We keep losing orders from people who run vacuum hold-down tables, move plastic granules or aerate tanks. They want a two-stage side channel blower with its own electric motor and no oil in the air. Please design one for 3,000 a year. It should give about 300 m³/h at free flow, and hold at least 380 mbar of vacuum or 500 mbar of pressure. Their starters and cables are set for 7.5 kW, three-phase, 400 V, 50 Hz; they supply the overload switch, inlet filter and relief valve. It runs all day in dusty workshops at -15 to 40 °C, so make the motor IP55 and let the bearings last 10,000 hours. People work beside it: below 80 dB(A), and no 12 mm test finger may reach the cooling fan.

It goes into a bay 700 mm long, 850 wide and 460 high, hose connector included, and must stay under 85 kg. The floor rails have holes for four M12 bolts on 290 x 140 mm. Some machine builders stand it on end instead, on a plate with three M10 screws on a 240 mm circle and a 150 mm clear hole in the middle. The inlet needs a G2 female thread. The outlet takes a 60 mm bore hose, and a G2 pipe if the customer prefers that.

Factory cost has to stay under €900. A single-stage model follows next year and should reuse whatever tooling it can. We're a normal blower and motor builder: machining, sheet metal, presses, winding, moulding and our own foundry, with the usual outside suppliers for forgings, extrusions, rubber, sand and investment castings, heat treatment and catalogue parts.

---

**What the duty means in numbers**

At 7.5 kW and 2,900 rpm the shaft carries 7,500 / 304 rad/s = 25 Nm. I design the casing for 0.57 bar, above the 0.5 bar asked. Over the Ø360 joint that pushes the front cover off with 57,000 Pa x 0.102 m² = 5.8 kN. Standing on end, the rotor's weight acts along the shaft, and air pressure or a knock can push the other way, so the rotor must be held in both directions.

**Two poles, or the wheel outgrows the bay**

A side channel blower lives on blade speed. With the channel's middle at 149 mm radius, a two-pole motor gives 304 x 0.149 = 45 m/s. The channels beside and around the blades have about 2,100 mm² of section, which sweeps 2,100 mm² x 45 m/s = 340 m³/h. A four-pole motor would be quieter, but at half the speed the channel radius doubles to 298 mm. The channel alone would then be about 650 mm across, in a bay 460 high.

**One shaft for motor and blower**

A bought motor with a coupling is the easy layout. It adds a coupling, two more bearings and an alignment job, which all cost money. Both impellers therefore sit on the motor's own shaft, between a 6206 bearing in a cup on the front cover and another behind the rotor.

The impellers run clear of the casing by 0.5 mm in front and 0.3 mm behind, so it matters which bearing fixes the shaft. Aluminium grows about 10 µm per metre and kelvin more than steel. Fixed at the rear, the front impeller's back face is 390 mm away: 390 x 10e-6 x 70 K = 0.27 mm, nearly the whole rear gap. Fixed at the front, the rear impeller's front face is about 112 mm away and moves 0.08 mm, toward the larger gap. The front bearing's outer ring is trapped between shoulders of the cover and the bearing cup, with a selected shim on each side. The rear bearing slides against a wave washer.

A screw in the shaft end clamps the bearing ring, collar, hubs and spacer sleeve against a shoulder. A 1.5 mm shim lies on each side of each hub; changing a pair moves that impeller alone.

**Getting the air from stage to stage**

Air enters the first ring at 155° from the top and leaves at 205°, after 310° of travel. The second stage's stripper, where the walls close in on the blades, is turned 50° further. Its inlet then faces the first outlet, and a straight Ø46 passage joins them with no outside pipe.

The middle of the casing is two castings. As one piece it would enclose a pocket about 39 mm deep between the two webs, which needs a loose core. Split, each half opens toward its die. Eight M6 x 120 screws clamp all four casing pieces; the pressure adds 5.8 kN / 8 = 725 N to each, or 36 MPa.

The housing has two port pads. One is this blower's inlet. The other is the outlet for the single-stage model, blanked here with a steel plate.

**Two silencers in an 850 mm bay**

The noise limit calls for a silencer on each port: a slotted steel tube in foam, inside a 180 mm aluminium casing. The outlet silencer points sideways and its flange ends 472 mm from the shaft. A second one opposite would make 944 mm. The inlet silencer therefore lies beside the motor. Straight behind its pad it would run into the motor frame, so a swan-neck pipe carries it 97 mm aside. The same 161 mm swan neck at the outlet would make the blower 857 mm wide, so a 59 mm straight socket does the job there.

**Keeping it cool and clean**

A nylon fan behind the motor blows air along the frame's fins and on under a sheet cowl around the middle castings, cooling the air between stages. Sealed bearings sit outside the air channels. Dry-running PTFE lips close the shaft passages between the stages and toward the motor, and a felt ring keeps dust from the front bearing.

**Materials and processes at 3,000 a year**

- Casings, motor frame, shields, terminal box and impellers are die-cast A380, with 4 mm general walls on the casing, drafted fins and stock only where faces are turned or milled. Iron is 2.7 times as dense: changing 7 kg of these castings would use up the 12 kg of mass in hand.
- The inlet pipe is gravity-cast A356 on a sand core, because of its curved bore. The socket is made the same way.
- The shaft is turned C45, ground at its seats, with the front seal land hardened. At 16 mm radius 25 Nm is 1,560 N. If one key took it all, on 22 x 3 mm of flank, the hub would see 24 MPa.
- The cores are stamped from 0.5 mm electrical steel. The rotor cage is A356 poured into its core. Running at 2,900 against 3,000 rpm costs 7,500 x 0.033 / 0.967 = 260 W there.
- Cowl and base are laser-cut and formed; the fan cover is deep-drawn. Silencer casings are sawn from an extrusion with the screw channels in its section.

Bearings, seals, keys, shims, screws, circlip and cable gland are catalogue parts.

**Order of assembly**

Heat the frame to 200 °C and drop in the wound stator. Add the front shield, then the housing with its seal and inlet pipe. Insert the rotor from behind and close the rear shield. From the front add the first impeller, sleeve, middle castings, second impeller, collar and cover. Fit felt, setting shim, front bearing, washer and end screw, then the closing shim and cup. Fan and fan cover follow, then support, base, terminal box, cowl and silencers.

**Check against the brief**

- Free flow 300 m³/h: to be tested. 340 is the swept figure, before leakage.
- 380 mbar vacuum, 500 mbar pressure: to be tested; I expect about 430 and 570.
- 7.5 kW, 400 V, 50 Hz: connected in delta for it. Turns and wire size aren't in the model yet; they have to be worked out, then current and heating tested.
- Bay: met, at 595 of 700 long, 755 of 850 wide with the hose stub and 410 of 460 high.
- Mass under 85 kg: met, at 73 kg.
- Floor bolts: met, Ø15 holes on 290 x 140.
- Upright mounting: met, three M10 on Ø240. The bearing cup, Ø114 over its ears, stands 11 mm into the clear hole.
- Ports: G2 met in both flanges, and the hose stub unscrews. Its bead is Ø60 but its neck Ø57, so a clamp's grip on the 60 mm hose is to be tested.
- Oil-free air: not shown. No oil is used, but only felt and the bearing's own seal part the front bearing's grease from the second stage. If the outlet air carries oil, a PTFE seal must replace the felt.
- Finger guard: grille slots are 7 mm wide; the mouth between the frame's fins is to be tested.
- IP55, -15 to 40 °C, 80 dB(A) and 10,000 hours: to be tested.
- €900: not costed. The shared shaft, the single set of rim screws and die casting serve it.
- Single-stage model: the housing can be shared.

Weak spots still open:

- Pressure and heat should take the front gap from 0.5 to about 0.27 mm, and bearing play takes up to 0.09 more. The outer ring's 0.05 of play leaves 0.13. This needs measuring on a hot machine; if the impeller can touch, the front gap must grow.
- The front bearing is centred through six spigots. The front end of the rotor core sees (462 - 260) / 450 = 45% of any offset there, against a 0.5 mm air gap. The fits alone allow 0.33 mm, so 0.15 at the core. The magnetic pull has to be worked out, and the fits tightened if the shaft can't bear it.
- A356 conducts worse than pure aluminium, so the cage has bars 18 mm deep and rings 16 mm thick.
- Felt and outlet foam will age fastest at long full pressure. Before casing losses, 7,500 W heats 0.1 kg/s of air by 75 K, to 115 °C in a 40 °C room, and a smaller flow more. Polyurethane foam bears about 100 °C, so it must become melamine, and the felt aramid.

design.py (build123d, millimetres) builds the pieces and their assembly, and ends with product, the parts list, where each made piece names the folder of its shop programs. Its other words: bodies: what moves as one, the first standing still; joins: how the copies of a body hold; joints: a tree, each at 0 in the pose drawn; order: each copy with the way it comes from, and how far; show: about six seconds of the product at work; in_place: wound, tied or threaded where it sits; yearly: how many are made in a year; spec: the ratings, loads, sizes and flows of such a product; harnesses: wires and cables with their ends, holds and runs, cut to length; tolerances: datums, sizes and fits that matter, by piece. Part 1 of 3:

FILE: design.py
"""Two-stage side channel blower, 7.5 kW, with its own two-pole cage motor.

Round pieces have z along the shaft and x upward, so angles count from the top.
Outlines are lists of (u, v) or (u, v, corner radius). Turned cuts are rings (r0, r1, z0, z1); one that flares is a chamfer.
"""
from functools import cache
from math import atan2, copysign, cos, degrees, hypot, radians, sin, sqrt, tan

from build123d import *


# Castings
WALL, STOCK, DRAFT, FIN_DRAFT, DEEP_DRAFT = 4, 0.6, 2, 0.8, 0.6
CLEAR = {4: 5, 5: 5.5, 6: 6.6, 8: 9, 10: 11}
PITCH = {4: 0.7, 5: 0.8, 6: 1, 8: 1.25, 10: 1.5}
TAP_DRILL = {4: 3.3, 5: 4.2, 6: 5, 8: 6.8, 10: 8.5}
THREAD = {4: 10, 5: 10, 6: 14, 8: 17, 10: 16}  # depth of blind threads

# Places along the shaft, from the front face
SHAFT_HEIGHT = 197
FRONT_JOINT, MIDDLE_JOINT, REAR_JOINT = 30, 101, 124
SHIELD_SEAT, FIN_END, PAD_FACE, FRAME_FRONT, FRAME_REAR = 178, 205, 210, 222, 432
FRONT_BEARING, REAR_BEARING, CORE_FRONT, FAN_SEAT = 4, 454, 260, 488

IMPELLER_R, IMPELLER_W, GAP = 165, 42, 0.4
FRONT_GAP, REAR_GAP = 0.5, 0.3  # cold; full pressure and heat take the rotor 0.23 forward
BLADES, BLADE_T, BLADE_BEND = 53, 3, 80
RIM_R, RIDGE_R, RIDGE_BLEND, WEB, HUB_R, HUB_BORE = 119, 140, 7, 4.5, 23, 32
HUB_SHIM = (45, HUB_BORE + 0.1, 1.5)  # outside, bore, thickness: one each side of a hub; another pair that makes 3 shifts that impeller alone
HUB_W, HUB_RIBS, HUB_RIB_R, HUB_LOBE, PULLER_R, PULLER_L = IMPELLER_W - 2 * HUB_SHIM[2], 6, 80, 6.5, 45, 12
CHANNEL_IN, CHANNEL_OUT, CHANNEL_CORNER = 124, 174, 20
CHANNEL_R = (CHANNEL_IN + CHANNEL_OUT) / 2
COVER_DEPTH, HOUSING_DEPTH = 18, 24
ROOM = FRONT_GAP + IMPELLER_W + REAR_GAP
LIP_R, LIP_T, LIP_H, LIP_GAP, WEB_RECESS = 119.6, 3, 3, 0.3, 2  # a lip on each casing runs inside the impeller's rim, as a labyrinth
PORT_SPREAD, STRIPPER_HALF, TRANSFER_D, TRANSFER_BOSS = 25, 14, 46, 55
STRIPPER_1 = 180
INLET_ANGLE, TRANSFER_ANGLE = STRIPPER_1 - PORT_SPREAD, STRIPPER_1 + PORT_SPREAD
STRIPPER_2 = TRANSFER_ANGLE + PORT_SPREAD

# Casing
FLANGE_R, FLANGE_T, SPIGOT_R, SPIGOT_H = 186, 6, 180, 3
SPIGOT_FIT, PILOT_PLAY = SPIGOT_R - 0.02, 0.01  # the spigots centre the front bearing on the stator
RIM_PITCH, RIM_SCREW_R, RIM_BOSS_D, RIM_BOSS_H, RIM_POST_W, RIM_WASHER = 360 / 7, 188, 14, 12, 11, (12, 6.4, 1.6)
RIM_ANGLES = [side * k * RIM_PITCH for side in (-1, 1) for k in (0.5, 1.5, 2.5, 2.5 + 2 / 3)]  # the lowest two stand aside, 9 over the floor
FINS, FIN_R = 63, 190
RING_R, MOUNT_R, MOUNT_ANGLE, MOUNT_BOSS, PIP_R = 122, 120, 51, 17, 158
CENTRE_RIBS, CENTRE_RIB_END = (10, 31, 52), 16
COOLER_PITCH, COOLER_FINS, COOLER_R = 360 / 112, range(-25, 46), 212
COWL_FRONT, COWL_W, COWL_T, COWL_FROM, COWL_TO = 28, 110, 1, -82, 144
COWL_RIBS, COWL_SCREW_IN = (-20, 44), 7
COWL_SCREWS_AT = FRONT_JOINT + COWL_SCREW_IN, REAR_JOINT - COWL_SCREW_IN
HUB_BOSS_R, SHIELD_SCREW_R = 36, 74
CUP_SEAT, CUP_H, CUP_R, CUP_EAR_T, CUP_SCREW_R, CUP_ANGLE = 8, 19, 37, 6, 49, -20
FELT_D, FELT_BORE, FELT_T = 54, 38.5, 3
SHIM_T = 0.5  # the one behind the front bearing sets the whole rotor; the one in the cup is chosen last, to leave the outer ring 0.05 at most

# Base
BASE_FRONT, BASE_L, BASE_W, BASE_H, BASE_T, BASE_TOP_W, BASE_SLOPE, BASE_BEND = 185, 180, 325, 18, 4, 236, 55, 4
FOOT_HOLES, FOOT_HOLE_D, FOOT_SPOT, FOOT_SPOT_DEPTH = (140, 290), 15, 29, 0.3
WINDOW, WINDOW_AT, HEEL_W = (100, 74), (280, 65), 100  # the rear edge is flanged down behind the motor's support
FOOT_Y, FOOT_W, FOOT_T, FOOT_SCREWS_AT, SUPPORT_AT, SUPPORT_D = 100, 27, 7, (196, 214), 351, 22
CHEEK_PITCH, CHEEK_T, SQUARE_NUT = 18, 5.6, (13, 13, 6.5)  # DIN 557

# Ports and silencers
PORT_D, PORT_SCREWS, PAD_D, EAR_D, PAD_THREAD = 55, 83, 67, 18, 14
GASKET_SHEET, GASKET_T = 0.8, 0.71  # free and squeezed
PORT_COVER_T, MESH_STOP = 8, 2
SILENCER = [(52, 0, 5), (41, 33, 5), (0, 46, 40), (-41, 33, 5), (-52, 0, 5), (-41, -33, 5), (0, -46, 40), (41, -33, 5)]
SILENCER_L, SILENCER_WALL = 180, 3
FOAM_T, MESH_D, MESH_L, MESH_T, MESH_SLOT, MESH_ROUND, MESH_ROWS, MESH_PITCH = 8, 60, SILENCER_L - 0.6, 0.8, (34, 4), 16, 4, 42
INLET_Y, INLET_Z, PIPE_L, PIPE_D, PIPE_FLANGE, PIPE_STRAIGHT = -156, 91, 161, 64, 10, 18
OUTLET_X, OUTLET_Z, OUTLET_PAD, SOCKET_L = 63, 162, 200, 59
PORT_STUD, PORT_STUD_IN = 32, 12
END_FLOOR, END_HUB, END_HUB_D, HEAD_ROOM = 6, 31, 73, 13.6  # ISO 1179 port: 24 of thread, and a face for the bonded seal
G2, G2_PITCH, G2_DEPTH, G2_PLAY = 59.614, 2.309, 1.479, 0.2  # ISO 228 G2
STUB_D, STUB_BORE, STUB_L, STUB_BEAD, STUB_THREAD, STUB_RELIEF, STUB_COLLAR = 57, 50, 70, 60, 24, 5, 64
STUB_FLATS, STUB_NECK = 60, 10  # for a spanner

# Motor
FRAME_L = FRAME_REAR - FRAME_FRONT
FRAME_R, FRAME_FIN_R, FRAME_FIN_PITCH, CORNER_FIN = 100, 124, 12.5, 106
FIN_NOTCHES, SIDE_BOSSES = (66, 168), ((71, 10), (100, 7), (129, 14), (157, 7))
LUG_R, LUG_W, LUG_L, SHIELD_LUG, REAR_LUG, SHIELD_SPIGOT = 111, 15, 20, 8, 18, 4
STATOR_D, STATOR_BORE, CORE_L, AIR_GAP, SLOTS, BARS = 190, 106, 150, 0.5, 30, 26
SLOT = [(54.5, -2.9, 1.5), (71.5, -4.7, 3), (71.5, 4.7, 3), (54.5, 2.9, 1.5)]
BAR = [(33.5, -1.5, 1), (51.5, -3.6, 2.5), (51.5, 3.6, 2.5), (33.5, 1.5, 1)]
END_RING, SKEW, WAFTERS, WAFTER_H, PEG_R = 16, 360 / SLOTS, 8, 14, 40
HEAD_R, HEAD_L = 86, 36
STATOR_FIT, STATOR_STOP_D = STATOR_D + 0.25, 187  # a shrink fit that grips to 150 C, against a shoulder
FAN_R, FAN_H, FAN_BLADES, FAN_HUB, FAN_BORE, FAN_FLAT, FAN_RIB, FAN_CRUSH = 106, 38, 9, 20, 25, 10.5, 0.8, 0.15
HOOD_R, HOOD_T, HOOD_FRONT, HOOD_L, HOOD_CONE, HOOD_END_R, HOOD_SCREW_AT = 130, 1, 430, 122, 34, 106, 443
GRILLE, GRILLE_W = ((40, 24, 16), (76, 36, 32)), 7  # radius, length and number of slots

# Shaft and what sits on it
BEARING_BORE, BEARING_D, BEARING_W, BEARING_SPLIT = 30, 62, 16, 40.2  # 6206-2RS
SEAL_LAND, SEAL_D, SEAL_W, REAR_LAND, REAR_SEAL_D, SEAL_LEAD = 40, 62, 7, 29.95, 47, 4  # DIN 3760
SEAL_NOSE = {SEAL_LAND: 36.8, REAR_LAND: 27.3}  # where the lead-in for a lip begins
KEY_W, KEY_H, KEY_L, KEY_DEPTH, HUB_KEYWAY = 10, 8, 32, 5, 3.3  # DIN 6885
CLIP_T, CLIP_GROOVE, CLIP_SLOT = 1.2, 23.9, 1.3  # DIN 471
CENTRES = 14, 8  # mouths of the 60 degree centres, DIN 332
WAVE_H, WAVE_GAP = 2.8, 2.5  # 5.5 high when free, so it presses with 130 N
ROTOR_BORE, END_WASHER_T, END_THREAD, CLIP_AT = 42, 5, 24, FAN_SEAT + FAN_HUB + 0.2
IMPELLERS_AT = [joint + FRONT_GAP + IMPELLER_W / 2 for joint in (REAR_JOINT, FRONT_JOINT)]
SHAFT_FRONT, SHAFT_REAR, SHOULDER = FRONT_BEARING + 1, FAN_SEAT + FAN_HUB + 6, IMPELLERS_AT[0] + IMPELLER_W / 2
SLEEVE_BORE, SLEEVE_L = HUB_BORE + 0.02, REAR_JOINT - FRONT_JOINT - IMPELLER_W
COLLAR = (39, BEARING_BORE + 0.1, FRONT_JOINT + FRONT_GAP - FRONT_BEARING - BEARING_W)  # outside, bore, length
END_WASHER = (38, CLEAR[10], END_WASHER_T)
SHAFT_STEPS = [  # diameter, and where it ends
    (BEARING_BORE + 0.01, FRONT_JOINT + 1), (HUB_BORE - 0.02, SHOULDER), (SEAL_LAND, CORE_FRONT - 4), (ROTOR_BORE + 0.06, CORE_FRONT + CORE_L),
    (46, CORE_FRONT + CORE_L + 10), (37, REAR_BEARING), (BEARING_BORE + 0.01, REAR_BEARING + BEARING_W + 1), (REAR_LAND, FAN_SEAT), (FAN_BORE - 0.05, SHAFT_REAR)]

# Terminal box
BOX_X, BOX_L, BOX_W, BOX_WALL, BOX_H, BOX_SLOPE, LID_TOP = 281, 108, 130, 3, 41, 9, 61
BOX_PAD, RUBBER_T, RUBBER_GAP = 120, 2, 1.6
BOX_Z = SHAFT_HEIGHT + BOX_PAD + RUBBER_GAP
BOX_SEAT, BOX_SCREWS, LID_SCREWS, LID_SEAT = (96, 110), (76, 68), 96, 53
BOX_STOP_D, EARTH_BOSS_D = 12, 10  # bare bosses of the frame: the box stands on four, the earth terminal on a fifth
BOX_WASHER, LID_WASHER = (11, 6.4, 0.7), (8, 4.3, 0.5)  # DIN 6798 A: their teeth bond box and lid to the frame
KNOCKOUT_D, KNOCKOUT_AT, BOX_RIB = 16, (36, 46), (5, 12)
LEAD_WINDOW, GASKET_WINDOW, LEAD_X = (12, 52), (8, 47), -29  # the rubber keeps the leads off the metal's edges
ENTRIES, ENTRY_Z, ENTRY_D, ENTRY_FACE, ENTRY_SPOT = (-12, 30), 27, 25, 63.5, 32  # M25 x 1.5
BOARD_X, BOARD, BOARD_EAR, BOARD_SCREWS, STUD_PITCH, LINK_T = 9, (58, 40, 14), 5, 56, 20, 1
BOARD_SEAT, EARTH_SEAT, EARTH_AT, FLOOR_THREAD, NUT_H, EYE_T, SPRING_T = 13, 4, (-16, -40), 8.5, 4.7, 0.8, 1.2

PAD_Y, PAD_Z = -CHANNEL_R * sin(radians(INLET_ANGLE)), SHAFT_HEIGHT + CHANNEL_R * cos(radians(INLET_ANGLE))
PIPE_OFFSET = hypot(INLET_Y - PAD_Y, INLET_Z - PAD_Z)
PIPE_TILT = degrees(atan2(INLET_Z - PAD_Z, PAD_Y - INLET_Y))
ON = (Align.CENTER, Align.CENTER, Align.MIN)
UNDER = (Align.CENTER, Align.CENTER, Align.MAX)
CUT = Mode.SUBTRACT


# ---------------------------------------------------------------- features

def lean(height, angle=DRAFT):
    return abs(height) * tan(radians(angle))


def around(r, angle, z=0):
    return r * cos(radians(angle)), r * sin(radians(angle)), z


def circle_of(r, count, start=0, z=0):
    return [around(r, start + 360 * k / count, z) for k in range(count)]


def outline(points):
    with BuildSketch() as sketch:
        corners = [p[:2] for p in points]
        area = sum(a[0] * b[1] - a[1] * b[0] for a, b in zip(corners, corners[1:] + corners[:1]))
        Polygon(*(corners if area > 0 else corners[::-1]), align=None)
        for u, v, radius in (p for p in points if len(p) == 3):
            fillet(sketch.vertices().sort_by_distance((u, v, 0))[0], radius)
    return sketch.sketch


def revolved(points):
    with BuildPart() as body:
        with BuildSketch(Plane.XZ):
            add(outline(points))
        revolve(axis=Axis.Z)
    return body.part


def ring_section(r0, r1, z0, z1, flare=0):
    return [(r0, z0), (r1, z0), (r1 + flare, z1), (r0, z1)]


def ring(*sizes):
    return revolved(ring_section(*sizes))


def boss(d, root, tip, angle=DRAFT):
    """A drafted boss or core pin, d across at its tip."""
    return revolved([(0, root), (d / 2 + lean(tip - root, angle), root), (d / 2, tip), (0, tip)])


def prism(sketch, plane, height, angle=DRAFT):
    with BuildPart() as body:
        with BuildSketch(plane):
            add(sketch)
        extrude(amount=height)
        if angle:
            draft(body.faces().filter_by(plane, reverse=True), plane, angle)
    return body.part


def oblong(length, width, radius, at=(0, 0)):
    return outline([(at[0] + i * length / 2, at[1] + j * width / 2, radius) for i, j in ((-1, -1), (1, -1), (1, 1), (-1, 1))])


def facing_down(z):
    return Plane((0, 0, z), x_dir=(1, 0, 0), z_dir=(0, 0, -1))


def fin(points, thick, angle=FIN_DRAFT):
    """A radial fin with the outline (r, z), thinning toward +z."""
    low, high = min(p[1] for p in points) - 1, max(p[1] for p in points) + 1
    tip = thick / 2 - lean(high - low, angle)
    with BuildPart() as body:
        with BuildSketch(Plane.XZ):
            add(outline(points))
        extrude(amount=thick, both=True)
        with BuildSketch(Plane.YZ):
            Polygon((-thick / 2, low), (thick / 2, low), (tip, high), (-tip, high), align=None)
        extrude(amount=2 * COOLER_R, both=True, mode=Mode.INTERSECT)
    return body.part


def at_angles(shape, angles):
    return [shape.rotate(Axis.Z, a) for a in angles]


def tapped(d, places, way, depth=None):
    """Blind threads that start at the places and run along way."""
    depth, r = depth or THREAD[d], TAP_DRILL[d] / 2
    drilled = depth + 2 * PITCH[d]
    hole = revolved([(0, -1), (d / 2, -1), (d / 2, depth), (r, depth), (r, drilled), (0, drilled + lean(r, 20))])
    return [hole.moved(Plane(p, z_dir=way).location) for p in places]


def cored(d, places, way, depth=None):
    """Core pins for holes that are then drilled and tapped."""
    depth = depth or THREAD[d] + 2 * PITCH[d]
    pin = boss(TAP_DRILL[d] - 0.5 - 2 * lean(depth, 1.2), -1, depth, 1.2)
    return [pin.moved(Plane(p, z_dir=way).location) for p in places]


def pad_outline(grow=0, holes=False):
    """The two-screw port face."""
    with BuildSketch() as face:
        Circle(PAD_D / 2 + grow)
        SlotCenterToCenter(PORT_SCREWS, EAR_D + 2 * grow)
        fillet([v for v in face.vertices() if abs(v.X) < PAD_D / 2 + grow], 8)
        if holes:
            add(port_holes(), mode=CUT)
    return face.sketch


def port_holes():
    with BuildSketch() as holes:
        Circle(PORT_D / 2)
        with GridLocations(PORT_SCREWS, 0, 2, 1):
            Circle(CLEAR[8] / 2)
    return holes.sketch


def port_screws(plane):
    return [tuple(plane.from_local_coords((side * PORT_SCREWS / 2, 0, 0))) for side in (-1, 1)]


def port_neck(plane, length):
    """The tube and the two screw bosses under a port face."""
    with BuildPart() as neck:
        add(boss(PORT_D + 2 * WALL, -length, STOCK, DEEP_DRAFT))
        add(prism(oblong(PORT_SCREWS, 6, 1), Plane.XY.offset(-length), length + STOCK, DEEP_DRAFT))
        with GridLocations(PORT_SCREWS, 0, 2, 1):
            add(boss(EAR_D - 2, -length, STOCK, DEEP_DRAFT))
    return neck.part.moved(plane.location)


# ---------------------------------------------------------------- casing
# Each casing piece has its joint face on z = 0 and its channel toward +z. run is the depth of the impeller's room in it.

def rim_screws(z=0):
    return [around(RIM_SCREW_R, a, z) for a in RIM_ANGLES]


def rim_bosses(height, post_draft=0):
    """The bosses of the rim screws, each tied to the channel's wall by a rib. Between the cooler's fins they are narrow, long posts."""
    with BuildPart() as tied:
        add(fin([(CHANNEL_R, 1), (RIM_SCREW_R, 1), (RIM_SCREW_R, height - 3), (CHANNEL_R + 3, height - 3)], 3.2, DEEP_DRAFT))
        if post_draft:
            half = [(CHANNEL_OUT + 3, 1.5), (RIM_SCREW_R - 3, RIM_POST_W / 2, 6), (RIM_SCREW_R + RIM_BOSS_D / 2, RIM_POST_W / 2, 4)]
            add(prism(outline(half + [(p[0], -p[1], *p[2:]) for p in reversed(half)]), facing_down(height), height + STOCK, -post_draft))
        else:
            with Locations((RIM_SCREW_R, 0)):
                add(boss(RIM_BOSS_D, -STOCK, height))
    return at_angles(tied.part, RIM_ANGLES)


def channel(floor, grow=0):
    slope, corner = lean(floor + 10, 1.2), CHANNEL_CORNER + grow
    return revolved([(CHANNEL_IN - grow - 1, -10), (CHANNEL_OUT + grow, -10),
                     (CHANNEL_OUT + grow - slope, floor + grow, corner), (CHANNEL_IN - grow - 1 + slope, floor + grow, corner)])


def stripper(floor, angle, inset=0):
    """The sector between outlet and inlet, in which the walls close in on the blades."""
    sector = [(r, side * (lean(r, STRIPPER_HALF) - inset)) for r, side in ((90, -1), (200, -1), (200, 1), (90, 1))]
    return prism(outline(sector), facing_down(floor + 10), floor + 22, 4).rotate(Axis.Z, angle)


@cache
def air_room(run, depth, angle):
    """The side channel and the room of the impeller, as cast."""
    web, land, tip = run + WEB_RECESS, run - STOCK, IMPELLER_R + GAP
    with BuildPart() as room:
        add(channel(run + depth))
        add(stripper(run + depth, angle), mode=CUT)
        add(revolved([(0, -10), (tip - 0.1, -10), (tip - 0.1 - lean(land + 10, 1), land), (LIP_R - 1, land), (LIP_R - 2, web), (0, web)]))
    return room.part


def casing_body(run, depth, angle, back):
    """Channel wall, web and flange, still solid, and cored out behind the stripper."""
    web, shroud = run + WEB_RECESS + WALL, IMPELLER_R + GAP + WALL
    with BuildPart() as body:
        add(channel(back - WALL, WALL))
        split(bisect_by=Plane.XY.offset(-STOCK))
        add(stripper(run + depth, angle, WALL), mode=CUT)
        add(revolved([(0, -STOCK), (FLANGE_R, -STOCK), (FLANGE_R - 0.4, FLANGE_T - 0.5), (shroud, FLANGE_T), (shroud - 1, web), (0, web)]))
    return body.part


def spigot():
    return revolved([(CHANNEL_OUT - 0.1, -STOCK), (SPIGOT_R + STOCK, -STOCK), (SPIGOT_R + 0.4, -SPIGOT_H - 0.3), (CHANNEL_OUT + 0.1, -SPIGOT_H - 0.3)])


def sealing_lip(run):
    root, tip, inside = run + WEB_RECESS + 1, run - LIP_H, LIP_R - LIP_T
    return revolved([(inside - 0.3, root), (LIP_R + 0.7, root), (LIP_R + 0.4, tip), (inside, tip)])


def cooler_fins(height, numbers, thick=3.8, side=1):
    """The fins under the cowl, which cool the air between the stages."""
    blade = fin([(CHANNEL_R, -STOCK), (COOLER_R, -STOCK), (COOLER_R - lean(height, DEEP_DRAFT), height), (CHANNEL_R, height)], thick, DEEP_DRAFT)
    return at_angles(blade, [side * k * COOLER_PITCH for k in numbers])


COVER_FACE = [(LIP_R, CHANNEL_OUT + 0.5, -5, 0), (SPIGOT_FIT, COOLER_R + 12, -5, 0), (CHANNEL_OUT, SPIGOT_R + 1, -5, 0.3 - SPIGOT_H)]
HOUSING_FACE = [(LIP_R, COOLER_R + 12, -5, 0), (CHANNEL_OUT - 1, SPIGOT_R, -5, SPIGOT_H), (CHANNEL_OUT - 1, SPIGOT_R + 0.5, 0, 1, -0.5),
                (LIP_R, IMPELLER_R + GAP, -5, ROOM)]

CUP_Z, CUP_SKIRT = FRONT_JOINT - CUP_SEAT, 11
SHIM_Z = FRONT_JOINT - FRONT_BEARING - BEARING_W - SHIM_T
FRONT_COVER_CUTS = COVER_FACE + [(0, CUP_SCREW_R + 10, CUP_Z, CUP_Z + 5), (0, BEARING_D / 2 + 0.1, SHIM_Z, CUP_Z),
                                 (0, HUB_BOSS_R, CUP_Z - CUP_SKIRT - 0.5, CUP_Z + 5), (0, FELT_D / 2, SHIM_Z - FELT_T, CUP_Z), (0, SEAL_LAND / 2 + 1, 0, CUP_Z)]
CUP_HOLES = circle_of(CUP_SCREW_R, 3, -CUP_ANGLE, CUP_Z)
MOUNT_HOLES = circle_of(MOUNT_R, 3, -MOUNT_ANGLE, FRONT_JOINT)  # M10, for mounting the blower upright


@cache
def front_cover_casting():
    top, rib_top = FRONT_JOINT, CUP_Z - 1
    with BuildPart() as cover:
        add(casing_body(0, COVER_DEPTH, -STRIPPER_2, COVER_DEPTH + WALL))
        add(revolved([(RING_R - 2.2, 3), (RING_R + 2.2, 3), (RING_R + 1.6, top - 0.5), (RING_R - 1.6, top - 0.5)]))
        add(boss(2 * (HUB_BOSS_R + WALL), 3, CUP_Z + STOCK))
        with PolarLocations(CUP_SCREW_R, 3, -CUP_ANGLE):
            add([boss(13, 3, CUP_Z + STOCK), prism(oblong(12, 5.5, 1, (-6, 0)), Plane.XY.offset(3), rib_top - 3)])
        with PolarLocations(MOUNT_R, 3, -MOUNT_ANGLE):
            add(boss(MOUNT_BOSS, 3, top, 1))
        add(rim_bosses(RIM_BOSS_H))
        with PolarLocations(0, 4, 45):  # nested L-shaped ribs in the sunken centre
            add([fin([(y - 1, 3), (sqrt(RING_R ** 2 - y ** 2), 3), (sqrt(RING_R ** 2 - y ** 2), CENTRE_RIB_END), (y - 0.5, rib_top)], 3.6, 1.5).moved(Pos(0, side * y))
                 for y in CENTRE_RIBS for side in (-1, 1)])
        add([boss(2 * r - 1.8, top, floor + STOCK) for _, r, floor, _ in FRONT_COVER_CUTS[-4:]], mode=CUT)
        with PolarLocations(PIP_R, 9, -5 * 360 / FINS):
            add(boss(6.2, 3, top - 0.5, 1))
        with PolarLocations(0, FINS):
            add(fin([(RING_R, 3), (FLANGE_R - 0.6, 3), (FLANGE_R - 7, top - 1, 12), (RING_R, top - 1)], 3.4, 1.2))
        add(air_room(0, COVER_DEPTH, -STRIPPER_2), mode=CUT)
        add([spigot(), sealing_lip(0)])
        add(cored(6, CUP_HOLES, (0, 0, -1), 16) + cored(10, MOUNT_HOLES, (0, 0, -1), 22), mode=CUT)
        with Locations(*rim_screws()):
            add(boss(CLEAR[6], -STOCK, RIM_BOSS_H), mode=CUT)
    return cover.part


def make_front_cover():
    with BuildPart() as cover:
        add(front_cover_casting())
        add([ring(*cut) for cut in FRONT_COVER_CUTS], mode=CUT)
        add(tapped(6, CUP_HOLES, (0, 0, -1)) + tapped(10, MOUNT_HOLES, (0, 0, -1)), mode=CUT)
    return cover.part


MIDDLE_L = MIDDLE_JOINT - FRONT_JOINT
MIDDLE_SEAL = MIDDLE_L - SPIGOT_H - SEAL_W - 1
MIDDLE_HOUSING_CUTS = HOUSING_FACE + [(0, COOLER_R + 2, MIDDLE_L, MIDDLE_L + 5), (0, SEAL_D / 2, MIDDLE_SEAL, MIDDLE_L + 5),
                                      (0, SEAL_D / 2, MIDDLE_L - 1, MIDDLE_L, 0.5)]
OUTLET = Plane((OUTLET_Z - SHAFT_HEIGHT, -OUTLET_PAD, OUTLET_X - FRONT_JOINT), x_dir=(1, 0, 0), z_dir=(0, -1, 0))


def outlet_cores():
    lower, upper = port_screws(OUTLET)
    return [boss(PORT_D - 2.6, 1, -50, 1.5).moved(OUTLET.location), *cored(8, [lower], (0, 1, 0), 38), *cored(8, [upper], (0, 1, 0), 22)]


def cowl_threads(side):
    """Places and way of the thread in each thick fin, at its high end."""
    return [([around(COOLER_R, side * k * COOLER_PITCH, COWL_SCREW_IN)], around(-1, side * k * COOLER_PITCH)) for k in COWL_RIBS]


@cache
def middle_housing_casting():
    back = MIDDLE_L + STOCK
    with BuildPart() as housing:
        add(casing_body(ROOM, HOUSING_DEPTH, STRIPPER_2, back))
        add(cooler_fins(MIDDLE_L - 1, [k for k in COOLER_FINS[1::2] if k not in COWL_RIBS]) + cooler_fins(MIDDLE_L - 1, COWL_RIBS, 8))
        add(cooler_fins(20, COOLER_FINS[::2]))  # every other fin is short, to keep the die strong
        add(rim_bosses(back, DEEP_DRAFT))
        with Locations(around(CHANNEL_R, TRANSFER_ANGLE)):
            add(boss(TRANSFER_BOSS, 3, back - 0.1, 1.5))
        add(boss(SEAL_D + 7, ROOM, back, 1))
        with PolarLocations(0, 8):
            add(fin([(HUB_BOSS_R - 2, ROOM), (CHANNEL_R, ROOM), (CHANNEL_R - 2, back - 8), (HUB_BOSS_R - 2, back - 8)], 4, 1.5))
        add(port_neck(OUTLET, 60))
        add(air_room(ROOM, HOUSING_DEPTH, STRIPPER_2), mode=CUT)
        add(sealing_lip(ROOM))
        add(outlet_cores(), mode=CUT)
        with Locations(around(CHANNEL_R, TRANSFER_ANGLE)):
            add(boss(TRANSFER_D, ROOM + 3, back + 1, 1.5), mode=CUT)
        add([boss(SEAL_D - 1.6, back, MIDDLE_SEAL + STOCK), boss(SEAL_D - 6, back, ROOM)], mode=CUT)
        with Locations(*rim_screws()):
            add([boss(CLEAR[6], end, MIDDLE_L / 2, FIN_DRAFT) for end in (-STOCK, back)], mode=CUT)
    return housing.part


def make_middle_housing():
    with BuildPart() as housing:
        add(middle_housing_casting())
        add([ring(*cut) for cut in MIDDLE_HOUSING_CUTS], mode=CUT)
        add(prism(pad_outline(1), OUTLET, 2, 0), mode=CUT)
        add(tapped(8, port_screws(OUTLET), (0, 1, 0), PAD_THREAD), mode=CUT)
        for thread in cowl_threads(1):
            add(tapped(4, *thread), mode=CUT)
    return housing.part


MIDDLE_COVER_L = REAR_JOINT - MIDDLE_JOINT
MIDDLE_COVER_CUTS = COVER_FACE + [(SEAL_D / 2 - PILOT_PLAY, COOLER_R + 2, MIDDLE_COVER_L, MIDDLE_COVER_L + 5)]


@cache
def middle_cover_casting():
    back, nose = MIDDLE_COVER_L + STOCK, MIDDLE_COVER_L + SPIGOT_H
    with BuildPart() as cover:
        add(casing_body(0, COVER_DEPTH, -STRIPPER_1, back))
        add(cooler_fins(MIDDLE_COVER_L - 1, [k for k in COOLER_FINS if k not in COWL_RIBS], 3.4, -1) + cooler_fins(MIDDLE_COVER_L - 1, COWL_RIBS, 7.4, -1))
        add(rim_bosses(back, 1))
        with Locations(around(CHANNEL_R, -TRANSFER_ANGLE)):
            add(boss(TRANSFER_BOSS, 3, back - 0.1))
        add(revolved([(0, 3), (HUB_BOSS_R - 1, 3), (HUB_BOSS_R - 1.7, back), (SEAL_D / 2 + STOCK, back), (SEAL_D / 2 + 0.4, nose), (0, nose)]))
        with PolarLocations(0, 8):
            add(fin([(HUB_BOSS_R - 4, 3), (CHANNEL_R, 3), (CHANNEL_R - 2, back - 7), (HUB_BOSS_R - 4, back - 7)], 4, 1.5))
        add(air_room(0, COVER_DEPTH, -STRIPPER_1), mode=CUT)
        add([spigot(), sealing_lip(0)])
        with Locations(around(CHANNEL_R, -TRANSFER_ANGLE)):
            add(boss(TRANSFER_D, 0, back + 1, 1.5), mode=CUT)
        add(boss(SEAL_D - 7, nose, 1), mode=CUT)
        with Locations(*rim_screws()):
            add(boss(CLEAR[6], back, -STOCK, 1.5), mode=CUT)
    return cover.part


def make_middle_cover():
    with BuildPart() as cover:
        add(middle_cover_casting())
        add([ring(*cut) for cut in MIDDLE_COVER_CUTS], mode=CUT)
        for thread in cowl_threads(-1):
            add(tapped(4, *thread), mode=CUT)
    return cover.part


SEAT_Z, HOUSING_SEAL = SHIELD_SEAT - REAR_JOINT, ROOM + WEB_RECESS + SEAL_W + 3
HOUSING_CUTS = HOUSING_FACE + [(0, SEAL_D / 2, ROOM, HOUSING_SEAL), (0, SEAL_D / 2 + 1.5, ROOM, ROOM + WEB_RECESS + 1, -1.5),
                               (HUB_BOSS_R - PILOT_PLAY, SHIELD_SCREW_R + 12, SEAT_Z, SEAT_Z + 10)]
# The second pad is the outlet of the single-stage blower, and is blanked here
PADS = [Plane(around(CHANNEL_R, side * INLET_ANGLE, PAD_FACE - REAR_JOINT), x_dir=around(1, side * (90 - PIPE_TILT)), z_dir=(0, 0, 1)) for side in (1, -1)]
SOLE = BASE_H - SHAFT_HEIGHT
SOLE_HOLES = [(SOLE, side * FOOT_Y, x - REAR_JOINT) for side in (-1, 1) for x in FOOT_SCREWS_AT]


def shield_screws(z=0):
    return circle_of(SHIELD_SCREW_R, 4, 45, z)


@cache
def housing_casting():
    top, heel = FIN_END - REAR_JOINT, FOOT_SCREWS_AT[1] + 9 - REAR_JOINT
    with BuildPart() as crown:  # hollow pad on top
        add(prism(oblong(40, 20, 3, (FIN_R - 20, 0)), Plane.XY.offset(-STOCK), top - 2, DEEP_DRAFT))
        add(prism(oblong(33, 13, 2, (FIN_R - 20, 0)), facing_down(top), top, DEEP_DRAFT), mode=CUT)
    with BuildPart() as foot:  # a sole on two cheeks, which keep the square nuts from turning
        add(prism(oblong(FOOT_T + 1.4, FOOT_W, 1.5, (SOLE + FOOT_T / 2 - 0.7, FOOT_Y)), Plane.XY.offset(-STOCK), heel, DEEP_DRAFT))
        with Locations((0, FOOT_Y)), GridLocations(0, CHEEK_PITCH, 1, 2):
            add(fin([(SOLE + 3, -STOCK), (SOLE + 46, -STOCK), (SOLE + 46, 58), (SOLE + 11, heel - 1), (SOLE + 3, heel - 1)], CHEEK_T, DEEP_DRAFT))
    with BuildPart() as housing:
        add(casing_body(ROOM, HOUSING_DEPTH, STRIPPER_1, ROOM + HOUSING_DEPTH + WALL))
        blade = fin([(CHANNEL_R, -STOCK), (FIN_R, -STOCK), (FIN_R - 1.5, top, 10), (CHANNEL_IN + 6, top, 8), (CHANNEL_IN - 14, ROOM + 3)], 4.8, DEEP_DRAFT)
        add(at_angles(blade, [side * (k + 0.5) * 360 / FINS for side in (-1, 1) for k in range(1, 23)]) + [crown.part])
        add(boss(2 * HUB_BOSS_R + 0.8, ROOM, SEAT_Z + WALL))
        with PolarLocations(0, 12, 15):
            add(fin([(HUB_BOSS_R - 2, ROOM), (CHANNEL_IN, ROOM), (CHANNEL_IN, SEAT_Z - 0.5), (HUB_BOSS_R - 2, SEAT_Z - 0.5)], 5, 3))
        with Locations(*shield_screws()):
            add(boss(EAR_D, ROOM, SEAT_Z + STOCK))
            add(boss(CLEAR[8], SEAT_Z + 1, ROOM), mode=CUT)
        add(rim_bosses(20))
        add([port_neck(pad, top) for pad in PADS])
        add([foot.part, foot.part.mirror(Plane.XZ)])
        add(air_room(ROOM, HOUSING_DEPTH, STRIPPER_1), mode=CUT)
        add(sealing_lip(ROOM))
        for pad in PADS:
            add([boss(TRANSFER_D + 1, 1, -38, 6).moved(pad.location)] + cored(8, port_screws(pad), (0, 0, -1), PAD_THREAD + 2), mode=CUT)
            with Locations(port_screws(pad)[0][:2]):
                add(boss(7, ROOM - 1, ROOM + 22), mode=CUT)
        add([boss(SEAL_D - 1.6, ROOM, HOUSING_SEAL - STOCK), boss(SEAL_LAND + 4, ROOM, SEAT_Z + WALL)] + cored(6, rim_screws(), (0, 0, 1)), mode=CUT)
    return housing.part


def make_housing():
    with BuildPart() as housing:
        add(housing_casting())
        add([ring(*cut) for cut in HOUSING_CUTS], mode=CUT)
        for pad in PADS:
            add([prism(pad_outline(1), pad, 2, 0)] + tapped(8, port_screws(pad), (0, 0, -1), PAD_THREAD), mode=CUT)
        with Locations(*[(SOLE - 5, side * FOOT_Y, -1) for side in (-1, 1)]):
            Box(10, 40, 110, align=ON, mode=CUT)
        with Locations(*SOLE_HOLES):
            Cylinder(CLEAR[8] / 2, 2 * FOOT_T, rotation=(0, 90, 0), mode=CUT)
        add(tapped(6, rim_screws(), (0, 0, 1)), mode=CUT)
    return housing.part


@cache
def impeller_casting():
    h, root = IMPELLER_W / 2 + STOCK, CHANNEL_IN - 1
    edge = BLADE_T / 2 - lean(h, 1.2)
    with BuildPart() as blade:  # radial at its root, curved forward at its tip
        with BuildSketch(Plane.YZ.offset(RIM_R + 2)):
            Polygon((BLADE_T / 2, 0), (edge, h), (-edge, h), (-BLADE_T / 2, 0), (-edge, -h), (edge, -h), align=None)
        revolve(axis=Axis((RIM_R + 2, -BLADE_BEND, 0), (0, 0, -1)), revolution_arc=42)
        add(revolved([(0, -h), (IMPELLER_R + 0.4, -h), (IMPELLER_R + 0.9, 0), (IMPELLER_R + 0.4, h), (0, h)]), mode=Mode.INTERSECT)
    hub, keyway, lobe = HUB_W / 2 + STOCK, HUB_BORE / 2 + HUB_KEYWAY, KEY_W + 2 * HUB_LOBE
    lower, upper = ([(0, side * hub), (HUB_R - 0.4, side * hub), (HUB_R + 0.1, side * WEB / 2, 1), (RIM_R - 0.3, side * WALL / 2, 1), (RIM_R + 0.3, side * h), (root, side * h),
                     (root + 0.4, side * 1.3, RIDGE_BLEND), (RIDGE_R - 0.2, side)] for side in (-1, 1))
    with BuildPart() as ribs:
        with PolarLocations(0, HUB_RIBS, 90):
            add(fin([(HUB_R - 2, 0), (HUB_RIB_R, 0), (HUB_R - 2, hub - 4)], WALL, DRAFT))
        with Locations(*[p[:2] for p in PULLER_HOLES]):
            add(boss(12, 0, PULLER_L / 2))
        add(prism(oblong(lobe - 4, lobe, HUB_LOBE, (keyway - 3, 0)), Plane.XY, hub, 1.2))  # the hub keeps its wall round the keyway
        mirror(about=Plane.XY)
    with BuildPart() as impeller:  # the web lies in the middle, so that the rim stays flat at speed
        add([revolved([*lower, (RIDGE_R, 0), *upper[::-1]]), ribs.part])
        add(boss(HUB_BORE - 1.6, -hub, hub, DEEP_DRAFT), mode=CUT)
        add(prism(oblong(KEY_W - 1, KEY_W - 1, 1.5, (keyway - KEY_W / 2, 0)), Plane.XY.offset(-hub), 2 * hub, DEEP_DRAFT), mode=CUT)
        add([boss(TAP_DRILL[6] - 1, side * z, 0).moved(Pos(x, y)) for x, y, z in PULLER_HOLES for side in (-1, 1)], mode=CUT)
        with PolarLocations(0, BLADES):
            add(blade.part)
    return impeller.part


PULLER_HOLES = circle_of(PULLER_R, 2, 60, PULLER_L / 2)  # M6, through: they also even the pressure on the two sides of the web
IMPELLER_CUTS = [(r0, r1, *sorted((side * z, side * (IMPELLER_W / 2 + 1)))) for side in (-1, 1)
                 for r0, r1, z in ((LIP_R - 5, LIP_R + LIP_GAP, IMPELLER_W / 2 - LIP_H - 1), (0, HUB_R + HUB_LOBE, HUB_W / 2))]


def make_impeller():
    with BuildPart() as impeller:
        add(impeller_casting())
        add([ring(*cut) for cut in IMPELLER_CUTS], mode=CUT)
        with Locations(*PULLER_HOLES):
            Hole(3)
        add(ring(HUB_BORE / 2, IMPELLER_R, -IMPELLER_W / 2, IMPELLER_W / 2), mode=Mode.INTERSECT)
        Box(HUB_BORE / 2 + HUB_KEYWAY, KEY_W, IMPELLER_W, align=(Align.MIN, Align.CENTER, Align.CENTER), mode=CUT)
    return impeller.part


CUP_SHOULDER, CUP_FIT = CUP_SEAT - FRONT_BEARING + SHIM_T, HUB_BOSS_R - PILOT_PLAY


def bearing_cup_casting():
    bore = BEARING_D / 2
    with BuildPart() as cup:
        add(revolved([(0, CUP_H), (CUP_R - 2.5, CUP_H, 2), (CUP_R, -STOCK), (HUB_BOSS_R + 0.7, -STOCK), (HUB_BOSS_R + 0.3, -CUP_SKIRT - STOCK), (0, -CUP_SKIRT - STOCK)]))
        with PolarLocations(0, 3, -CUP_ANGLE):
            add(prism(oblong(30, 16, 7.5, (CUP_SCREW_R - 7, 0)), Plane.XY.offset(-STOCK), CUP_EAR_T + STOCK))
        add([boss(2 * bore - 1.8, -CUP_SKIRT - 1, CUP_SHOULDER - STOCK), boss(2 * bore - 7, 0, CUP_H - 2.5)], mode=CUT)
    return cup.part


def make_bearing_cup():
    bore, end = BEARING_D / 2, -CUP_SKIRT
    with BuildPart() as cup:
        add(bearing_cup_casting())
        add(revolved([(0, CUP_SHOULDER), (bore, CUP_SHOULDER), (bore, end + 0.5), (bore + 0.5, end), (CUP_FIT - 0.5, end), (CUP_FIT, end + 0.5),
                      (CUP_FIT, 0), (70, 0), (70, -20), (0, -20)]), mode=CUT)
        with PolarLocations(CUP_SCREW_R, 3, -CUP_ANGLE):
            Hole(CLEAR[6] / 2)
    return cup.part


def make_cowl():
    with BuildPart() as cowl:
        with BuildSketch(Plane.XZ.rotated((0, 0, COWL_FROM))):
            with Locations((COOLER_R, 0)):
                Rectangle(COWL_T, COWL_W, align=Align.MIN)
        revolve(axis=Axis.Z, revolution_arc=COWL_TO - COWL_FROM)
        with Locations(*[radial(COOLER_R, k * COOLER_PITCH, x - COWL_FRONT) for k in COWL_RIBS for x in COWL_SCREWS_AT]):
            Cylinder(CLEAR[4] / 2, 6, mode=CUT)
    return cowl.part


BASE_SCREWS = [(x, side * FOOT_Y) for side in (-1, 1) for x in FOOT_SCREWS_AT]
ANCHORS = [((BASE_L + i * FOOT_HOLES[0]) / 2, j * FOOT_HOLES[1] / 2, BASE_T) for i in (-1, 1) for j in (-1, 1)]
BASE_HOLES = [(x - BASE_FRONT, y, BASE_H, 9.5) for x, y in BASE_SCREWS + [(SUPPORT_AT, 0)]] + [(*p, FOOT_HOLE_D) for p in ANCHORS]


def base_windows():
    return [oblong(*WINDOW, 8, (WINDOW_AT[0] - BASE_FRONT, side * WINDOW_AT[1])) for side in (-1, 1)]


def make_base():
    top, rise, skew = BASE_TOP_W / 2, BASE_H - BASE_T, lean(BASE_T, BASE_SLOPE / 2)
    toe, wide = top + rise / tan(radians(BASE_SLOPE)), BASE_BEND + BASE_T
    half = [(top - skew, rise, BASE_BEND), (toe - skew, 0, wide), (BASE_W / 2, 0), (BASE_W / 2, BASE_T), (toe, BASE_T, BASE_BEND), (top, BASE_H, wide)]
    with BuildPart() as base:
        with BuildSketch(Plane.YZ):
            add(outline(half + [(-p[0], *p[1:]) for p in reversed(half)]))
        extrude(amount=BASE_L)
        with BuildSketch(Plane.XZ), Locations((BASE_L, 0)):
            add(outline([(-1, rise), (BASE_BEND, rise, BASE_BEND), (BASE_BEND, 0), (wide, 0), (wide, BASE_H, wide), (-1, BASE_H)]))
        extrude(amount=HEEL_W / 2, both=True)
        with BuildSketch():
            add(base_windows())
            for x, y, _, d in BASE_HOLES:
                with Locations((x, y)):
                    Circle(d / 2)
        extrude(amount=BASE_H, mode=CUT)
        with Locations(*ANCHORS):
            Cylinder(FOOT_SPOT / 2, 2 * FOOT_SPOT_DEPTH, mode=CUT)
    return base.part


SUPPORT_L = SHAFT_HEIGHT - FRAME_FIN_R - 1 - BASE_H


def bush(d, bore, length):
    with BuildPart() as body:
        Cylinder(d / 2, length, align=ON)
        chamfer(body.edges().filter_by(GeomType.CIRCLE), 0.8)
        Hole(bore / 2)
    return body.part


def make_support():
    return bush(SUPPORT_D, CLEAR[8], SUPPORT_L)


# ---------------------------------------------------------------- pipes and silencers

def pipe_run(d, offset_, length, past=0):
    """A round bar along a pipe, straight or in two bends, and that far past its faces."""
    if not offset_:
        return ring(0, d / 2, -past, length + past)
    run = length - 2 * PIPE_STRAIGHT
    radius, angle = (run ** 2 + offset_ ** 2) / (4 * offset_), 2 * degrees(atan2(offset_, run))
    with BuildPart() as half:
        with BuildSketch(Plane.XY.offset(PIPE_STRAIGHT)):
            Circle(d / 2)
        revolve(axis=Axis((radius, 0, PIPE_STRAIGHT), (0, 1, 0)), revolution_arc=angle)
        add(ring(0, d / 2, -past, PIPE_STRAIGHT))
    return half.part + half.part.rotate(Axis((offset_ / 2, 0, length / 2), (0, 1, 0)), 180)


def pipe_flange(sketch):
    """A flange on z = 0 with stock to face, drafted from the parting at y = 0."""
    edge = PIPE_FLANGE - 1
    with BuildPart() as flange:
        add(prism(sketch, Plane.XY.offset(-3), PIPE_FLANGE + 6, 0))
        with BuildSketch(Plane.YZ):
            Polygon((0, -1.8), (50, -0.8), (50, edge), (0, PIPE_FLANGE), (-50, edge), (-50, -0.8), align=None)
        extrude(amount=60, both=True, mode=Mode.INTERSECT)
    return flange.part


def pipe_pattern(offset_, length):
    with BuildPart() as body:
        add([pipe_run(PIPE_D, offset_, length), pipe_flange(pad_outline())])
        with Locations(Pos(offset_, 0, length) * Rot(0, 180, 0)):
            add(pipe_flange(outline(SILENCER)))
            with GridLocations(PORT_SCREWS - 5, 0, 2, 1):
                add(revolved([(0, 2), (9.5, 2), (9.5, 25, 7), (0, 25)]))
    return body.part


def pipe(offset_, length):
    """Joins a port pad to a silencer."""
    with BuildPart() as body:
        add(pipe_pattern(offset_, length))
        add(pipe_run(PORT_D, offset_, length, 5), mode=CUT)
        Box(400, 200, length, align=ON, mode=Mode.INTERSECT)
        with GridLocations(PORT_SCREWS, 0, 2, 1):
            Cylinder(CLEAR[8] / 2, PIPE_FLANGE, align=ON, mode=CUT)
        add(tapped(8, port_screws(Plane((offset_, 0, length))), (0, 0, -1)), mode=CUT)
    return body.part


def make_inlet_pipe():
    return pipe(PIPE_OFFSET, PIPE_L)


def make_silencer_socket():
    return pipe(0, SOCKET_L)


def silencer_inside():
    with BuildSketch() as inside:
        add(outline(SILENCER))
        offset(amount=-SILENCER_WALL)
        with GridLocations(PORT_SCREWS + 20, 0, 2, 1):
            SlotCenterToCenter(20, CLEAR[8] + 4, mode=CUT)
        fillet(inside.vertices().group_by(Axis.X)[0] + inside.vertices().group_by(Axis.X)[-1], 1.5)
    return inside.sketch


def make_silencer_casing():
    with BuildPart() as casing:
        with BuildSketch():
            add(outline(SILENCER))
            add(silencer_inside(), mode=CUT)
            add(port_holes(), mode=CUT)
        extrude(amount=SILENCER_L)
    return casing.part


def make_foam_liner():
    return ring(MESH_D / 2, MESH_D / 2 + FOAM_T, 0, SILENCER_L)


def make_mesh_tube():
    with BuildPart() as slots:
        with BuildSketch(Plane.YZ.offset(MESH_D / 2 - 3)):
            with Locations((0, MESH_L / 2)), GridLocations(0, MESH_PITCH, 1, MESH_ROWS):
                Rectangle(*MESH_SLOT, rotation=90)
        extrude(amount=5)
    with BuildPart() as tube:
        add(ring(MESH_D / 2 - MESH_T, MESH_D / 2, 0, MESH_L))
        with PolarLocations(0, MESH_ROUND, 180 / MESH_ROUND):
            add(slots.part, mode=CUT)
    return tube.part


def port_flange_casting():
    with BuildPart() as flange:
        add(prism(outline(SILENCER), Plane.XY.offset(-STOCK), END_FLOOR + STOCK, 1.5))
        add(boss(END_HUB_D, 0, END_HUB + STOCK, 1.2))
        add(boss(PORT_D - 0.2, END_HUB + STOCK, -STOCK, 1), mode=CUT)
        with GridLocations(PORT_SCREWS, 0, 2, 1):
            add([boss(CLEAR[8], -STOCK, END_FLOOR, 3), boss(HEAD_ROOM, END_HUB + 1, END_FLOOR, 1.2)], mode=CUT)
    return flange.part


def make_port_flange():
    with BuildPart() as flange:
        add(port_flange_casting())
        Cylinder(PORT_SCREWS, END_HUB, align=ON, mode=Mode.INTERSECT)
        add(ring(0, G2 / 2, MESH_STOP, END_HUB), mode=CUT)
    return flange.part


STUB = [(G2 / 2 - 2, -STUB_THREAD), (G2 / 2, 2 - STUB_THREAD), (G2 / 2, -STUB_RELIEF), (G2 / 2 - 1.8, -STUB_RELIEF), (G2 / 2 - 1.8, 0),
        (STUB_COLLAR / 2, 0), (STUB_COLLAR / 2, STUB_NECK - 3), (STUB_D / 2, STUB_NECK),
        (STUB_D / 2, STUB_L - 14), (STUB_BEAD / 2, STUB_L - 11), (STUB_BEAD / 2, STUB_L - 3), (STUB_D / 2 - 1, STUB_L)]


def make_hose_stub():
    with BuildPart() as stub:
        add(revolved([(STUB_BORE / 2, -STUB_THREAD), *STUB, (STUB_BORE / 2, STUB_L)]))
        with GridLocations(0, STUB_FLATS + 10, 1, 2):
            Box(STUB_COLLAR, 10, STUB_NECK, align=ON, mode=CUT)
    return stub.part


def make_port_cover():
    with BuildPart() as cover:
        add(prism(pad_outline(), Plane.XY, PORT_COVER_T, 0))
        with GridLocations(PORT_SCREWS, 0, 2, 1):
            Hole(CLEAR[8] / 2)
    return cover.part


def make_pad_gasket():
    return prism(pad_outline(holes=True), Plane.XY, GASKET_SHEET, 0)


def make_silencer_gasket():
    return prism(outline(SILENCER) - port_holes(), Plane.XY, GASKET_SHEET, 0)


# ---------------------------------------------------------------- motor

BOX_FACE = Plane((BOX_PAD, 0, BOX_X - FRAME_FRONT), x_dir=(0, 0, 1), z_dir=(1, 0, 0))
BOX_HOLES = [(i * BOX_SCREWS[0] / 2, j * BOX_SCREWS[1] / 2) for i, j in ((-1, -1), (1, -1), (1, 1), (-1, 1))]
BOX_THREADS = [tuple(BOX_FACE.from_local_coords((*p, RUBBER_GAP))) for p in BOX_HOLES]
SUPPORT_THREAD = (-FRAME_FIN_R - 1, 0, SUPPORT_AT - FRAME_FRONT)
EARTH_THREAD = tuple(BOX_FACE.from_local_coords((*EARTH_AT, RUBBER_GAP + EARTH_SEAT)))
STATOR_STOP, FRAME_REGISTER = CORE_FRONT - FRAME_FRONT, SHIELD_SPIGOT + 1
CORES_MEET = STATOR_STOP + 14
FRAME_BORE = [(STATOR_D / 2 + 0.5, FRAME_L), (STATOR_D / 2, FRAME_L - 0.5), (STATOR_D / 2, STATOR_STOP),
              (STATOR_STOP_D / 2 - 1, STATOR_STOP), (STATOR_STOP_D / 2 - 1, FRAME_REGISTER)]


def lugs(z=0):
    return circle_of(LUG_R, 4, 0, z)


def radial(r, angle, z):
    return Plane(around(r, angle, z), x_dir=(0, 0, 1), z_dir=around(1, angle)).location


def frame_side(drop=0):
    """Thirteen parallel fins and two lugs, as one slide of the die forms them."""
    with BuildPart() as side:
        for k in range(-6, 7):
            y = k * FRAME_FIN_PITCH
            root = max(sqrt((FRAME_R - 3) ** 2 - y ** 2), abs(y))
            tip = (CORNER_FIN if abs(k) == 6 else sqrt(FRAME_FIN_R ** 2 - y ** 2)) - drop
            wide, deep = {5: (14, 9), 6: (5, 19)}.get(abs(k), (0, 0))  # room for the screws of bolt-on feet
            notches = [p for z in FIN_NOTCHES if wide and not drop for p in ((z - wide - 2, tip), (z - wide, tip - deep, 3), (z + wide, tip - deep, 3), (z + wide + 2, tip))]
            guard = [(FRAME_L - 36, tip), (FRAME_L - 24, tip + drop)] if drop else []  # full height at the fan cover's mouth
            edge = [(2, root), (4, tip - 10), (14, tip), *notches, *guard, (FRAME_L - 3, tip + drop), (FRAME_L - 1, root)]
            add(fin(edge, 4.2, 1.1).moved(Pos(0, y) * radial(0, 0, 0)))
        for z in (LUG_L / 2, FRAME_L - LUG_L / 2):
            add(prism(oblong(LUG_L + 2 * STOCK, LUG_W + 1, 1), Plane(radial(FRAME_R - 3, 0, z)), LUG_R + 10 - FRAME_R, 1))
    return side.part


def frame_cores():
    """The bore, and a pocket and a hole in each lug, drawn from both ends."""
    pockets = at_angles(prism(oblong(5.5, 9, 1.5, (FRAME_R + 2.5, 0)), Plane.XY.offset(-1), LUG_L - 2), range(0, 360, 90))
    front = pockets + cored(6, lugs(), (0, 0, 1))
    bore = [boss(STATOR_STOP_D, -1, CORES_MEET, 1).rotate(Axis.Z, 180), boss(STATOR_STOP_D - 1, FRAME_L + 1, CORES_MEET, 0.55)]
    return bore + front + [core.rotate(Axis((0, 0, FRAME_L / 2), (1, 0, 0)), 180) for core in front]

def motor_frame_casting():
    foot = 42
    with BuildPart() as frame:
        add(at_angles(frame_side(), (-90, 0, 90)) + at_angles(frame_side(11), [180]))  # low fins underneath clear the inlet pipe
        with PolarLocations(0, 4, 45):
            add(fin([(FRAME_R - 3, 1), (FRAME_FIN_R - 3, 8), (FRAME_FIN_R - 3, FRAME_L - 16), (FRAME_R + 8, FRAME_L - 2), (FRAME_R - 3, FRAME_L - 1)], 4.4, 0))
        add(prism(oblong(BOX_L + 4, BOX_W + 10, 4), BOX_FACE.offset(-1), 20, -5), mode=CUT)
        add(prism(oblong(BOX_SEAT[0] + 2, BOX_SEAT[1] + 2, 8), BOX_FACE.offset(-foot), foot, 1.4))
        add(prism(oblong(BOX_SEAT[0] - 7, BOX_SEAT[1] - 7, 4), Plane(BOX_FACE.location * Rot(180, 0, 0)), foot, 1.4), mode=CUT)
        with Locations(BOX_FACE):
            for x, y in BOX_HOLES:
                add([boss(BOX_STOP_D, -foot, RUBBER_GAP, DEEP_DRAFT).moved(Pos(x, y)), prism(oblong(6, 5, 1, (x + copysign(5, x), y)), facing_down(0), foot, -1)])
            with Locations(EARTH_AT):
                add(boss(EARTH_BOSS_D, -foot, RUBBER_GAP + EARTH_SEAT, DEEP_DRAFT))
            add(prism(oblong(10, LUG_W + 1, 2, (FRAME_FRONT + LUG_L - 4 - BOX_X, 0)), facing_down(0), foot, -1))  # the top lug runs on into the well
        spots = [(d, radial(0, angle, z)) for z, d in SIDE_BOSSES for angle in (-90, 90)]
        add([boss(d, FRAME_R - 3, FRAME_FIN_R + 0.5, 1).moved(place) for d, place in spots])
        add([boss(d - 5, FRAME_FIN_R + 1, FRAME_R if d > 8 else FRAME_FIN_R - 5).moved(place) for d, place in spots], mode=CUT)
        add(boss(EAR_D - 2, FRAME_R - 3, -SUPPORT_THREAD[0], 1).moved(radial(0, 180, SUPPORT_THREAD[2])))
        add(ring(0, FRAME_R, -STOCK, FRAME_L + STOCK))
        add(frame_cores() + cored(6, BOX_THREADS, (-1, 0, 0), 26) + cored(8, [SUPPORT_THREAD], (1, 0, 0), 26), mode=CUT)
        add(cored(5, [EARTH_THREAD], (-1, 0, 0), 32), mode=CUT)
        add(prism(oblong(*LEAD_WINDOW, 4, (LEAD_X, 0)), Plane(BOX_FACE.offset(-15).location * Rot(180, 0, 0)), 20), mode=CUT)
    return frame.part


def make_motor_frame():
    bore = STATOR_D / 2
    with BuildPart() as frame:
        add(motor_frame_casting())
        add(revolved([(bore + 0.5, 0), (150, 0), (150, FRAME_L), *FRAME_BORE, (bore, FRAME_REGISTER), (bore, 0.5)]), mode=Mode.INTERSECT)
        add(tapped(6, lugs(), (0, 0, 1)) + tapped(6, lugs(FRAME_L), (0, 0, -1)), mode=CUT)
        add(tapped(6, BOX_THREADS, (-1, 0, 0)) + tapped(8, [SUPPORT_THREAD], (1, 0, 0)) + tapped(5, [EARTH_THREAD], (-1, 0, 0)), mode=CUT)
    return frame.part


SHIELD_H = FRAME_FRONT - SHIELD_SEAT
SHIELD_FIT = STATOR_D / 2 - PILOT_PLAY
REGISTER = [(SHIELD_FIT - 0.5, -SHIELD_SPIGOT), (SHIELD_FIT, 0.5 - SHIELD_SPIGOT), (SHIELD_FIT, 0)]


def shield_dish(height, lug_h, lug_w, lug_reach):
    """An end shield: spigot below z = 0, dish and four lugs above."""
    r, end = STATOR_D / 2, -SHIELD_SPIGOT - STOCK
    with BuildPart() as dish:
        add(revolved([(0, end), (r + 0.4, end), (r + 0.6, -STOCK), (FRAME_R, -STOCK), (FRAME_R - 0.3, 5), (r + 0.5, 6), (r - 1, height, 9), (0, height)]))
        with PolarLocations(0, 4):
            add(prism(oblong(lug_reach - 88, lug_w, lug_w / 6, ((lug_reach + 88) / 2, 0)), Plane.XY.offset(-STOCK), lug_h + STOCK, 1))
        add(revolved([(0, end), (r - 3.5, end), (r - 5, height - WALL - 0.5, 5), (0, height - WALL - 0.5)]), mode=CUT)
    return dish.part


def shield_register():
    return revolved([(80, -SHIELD_SPIGOT), *REGISTER, (140, 0), (140, -10), (80, -10)])
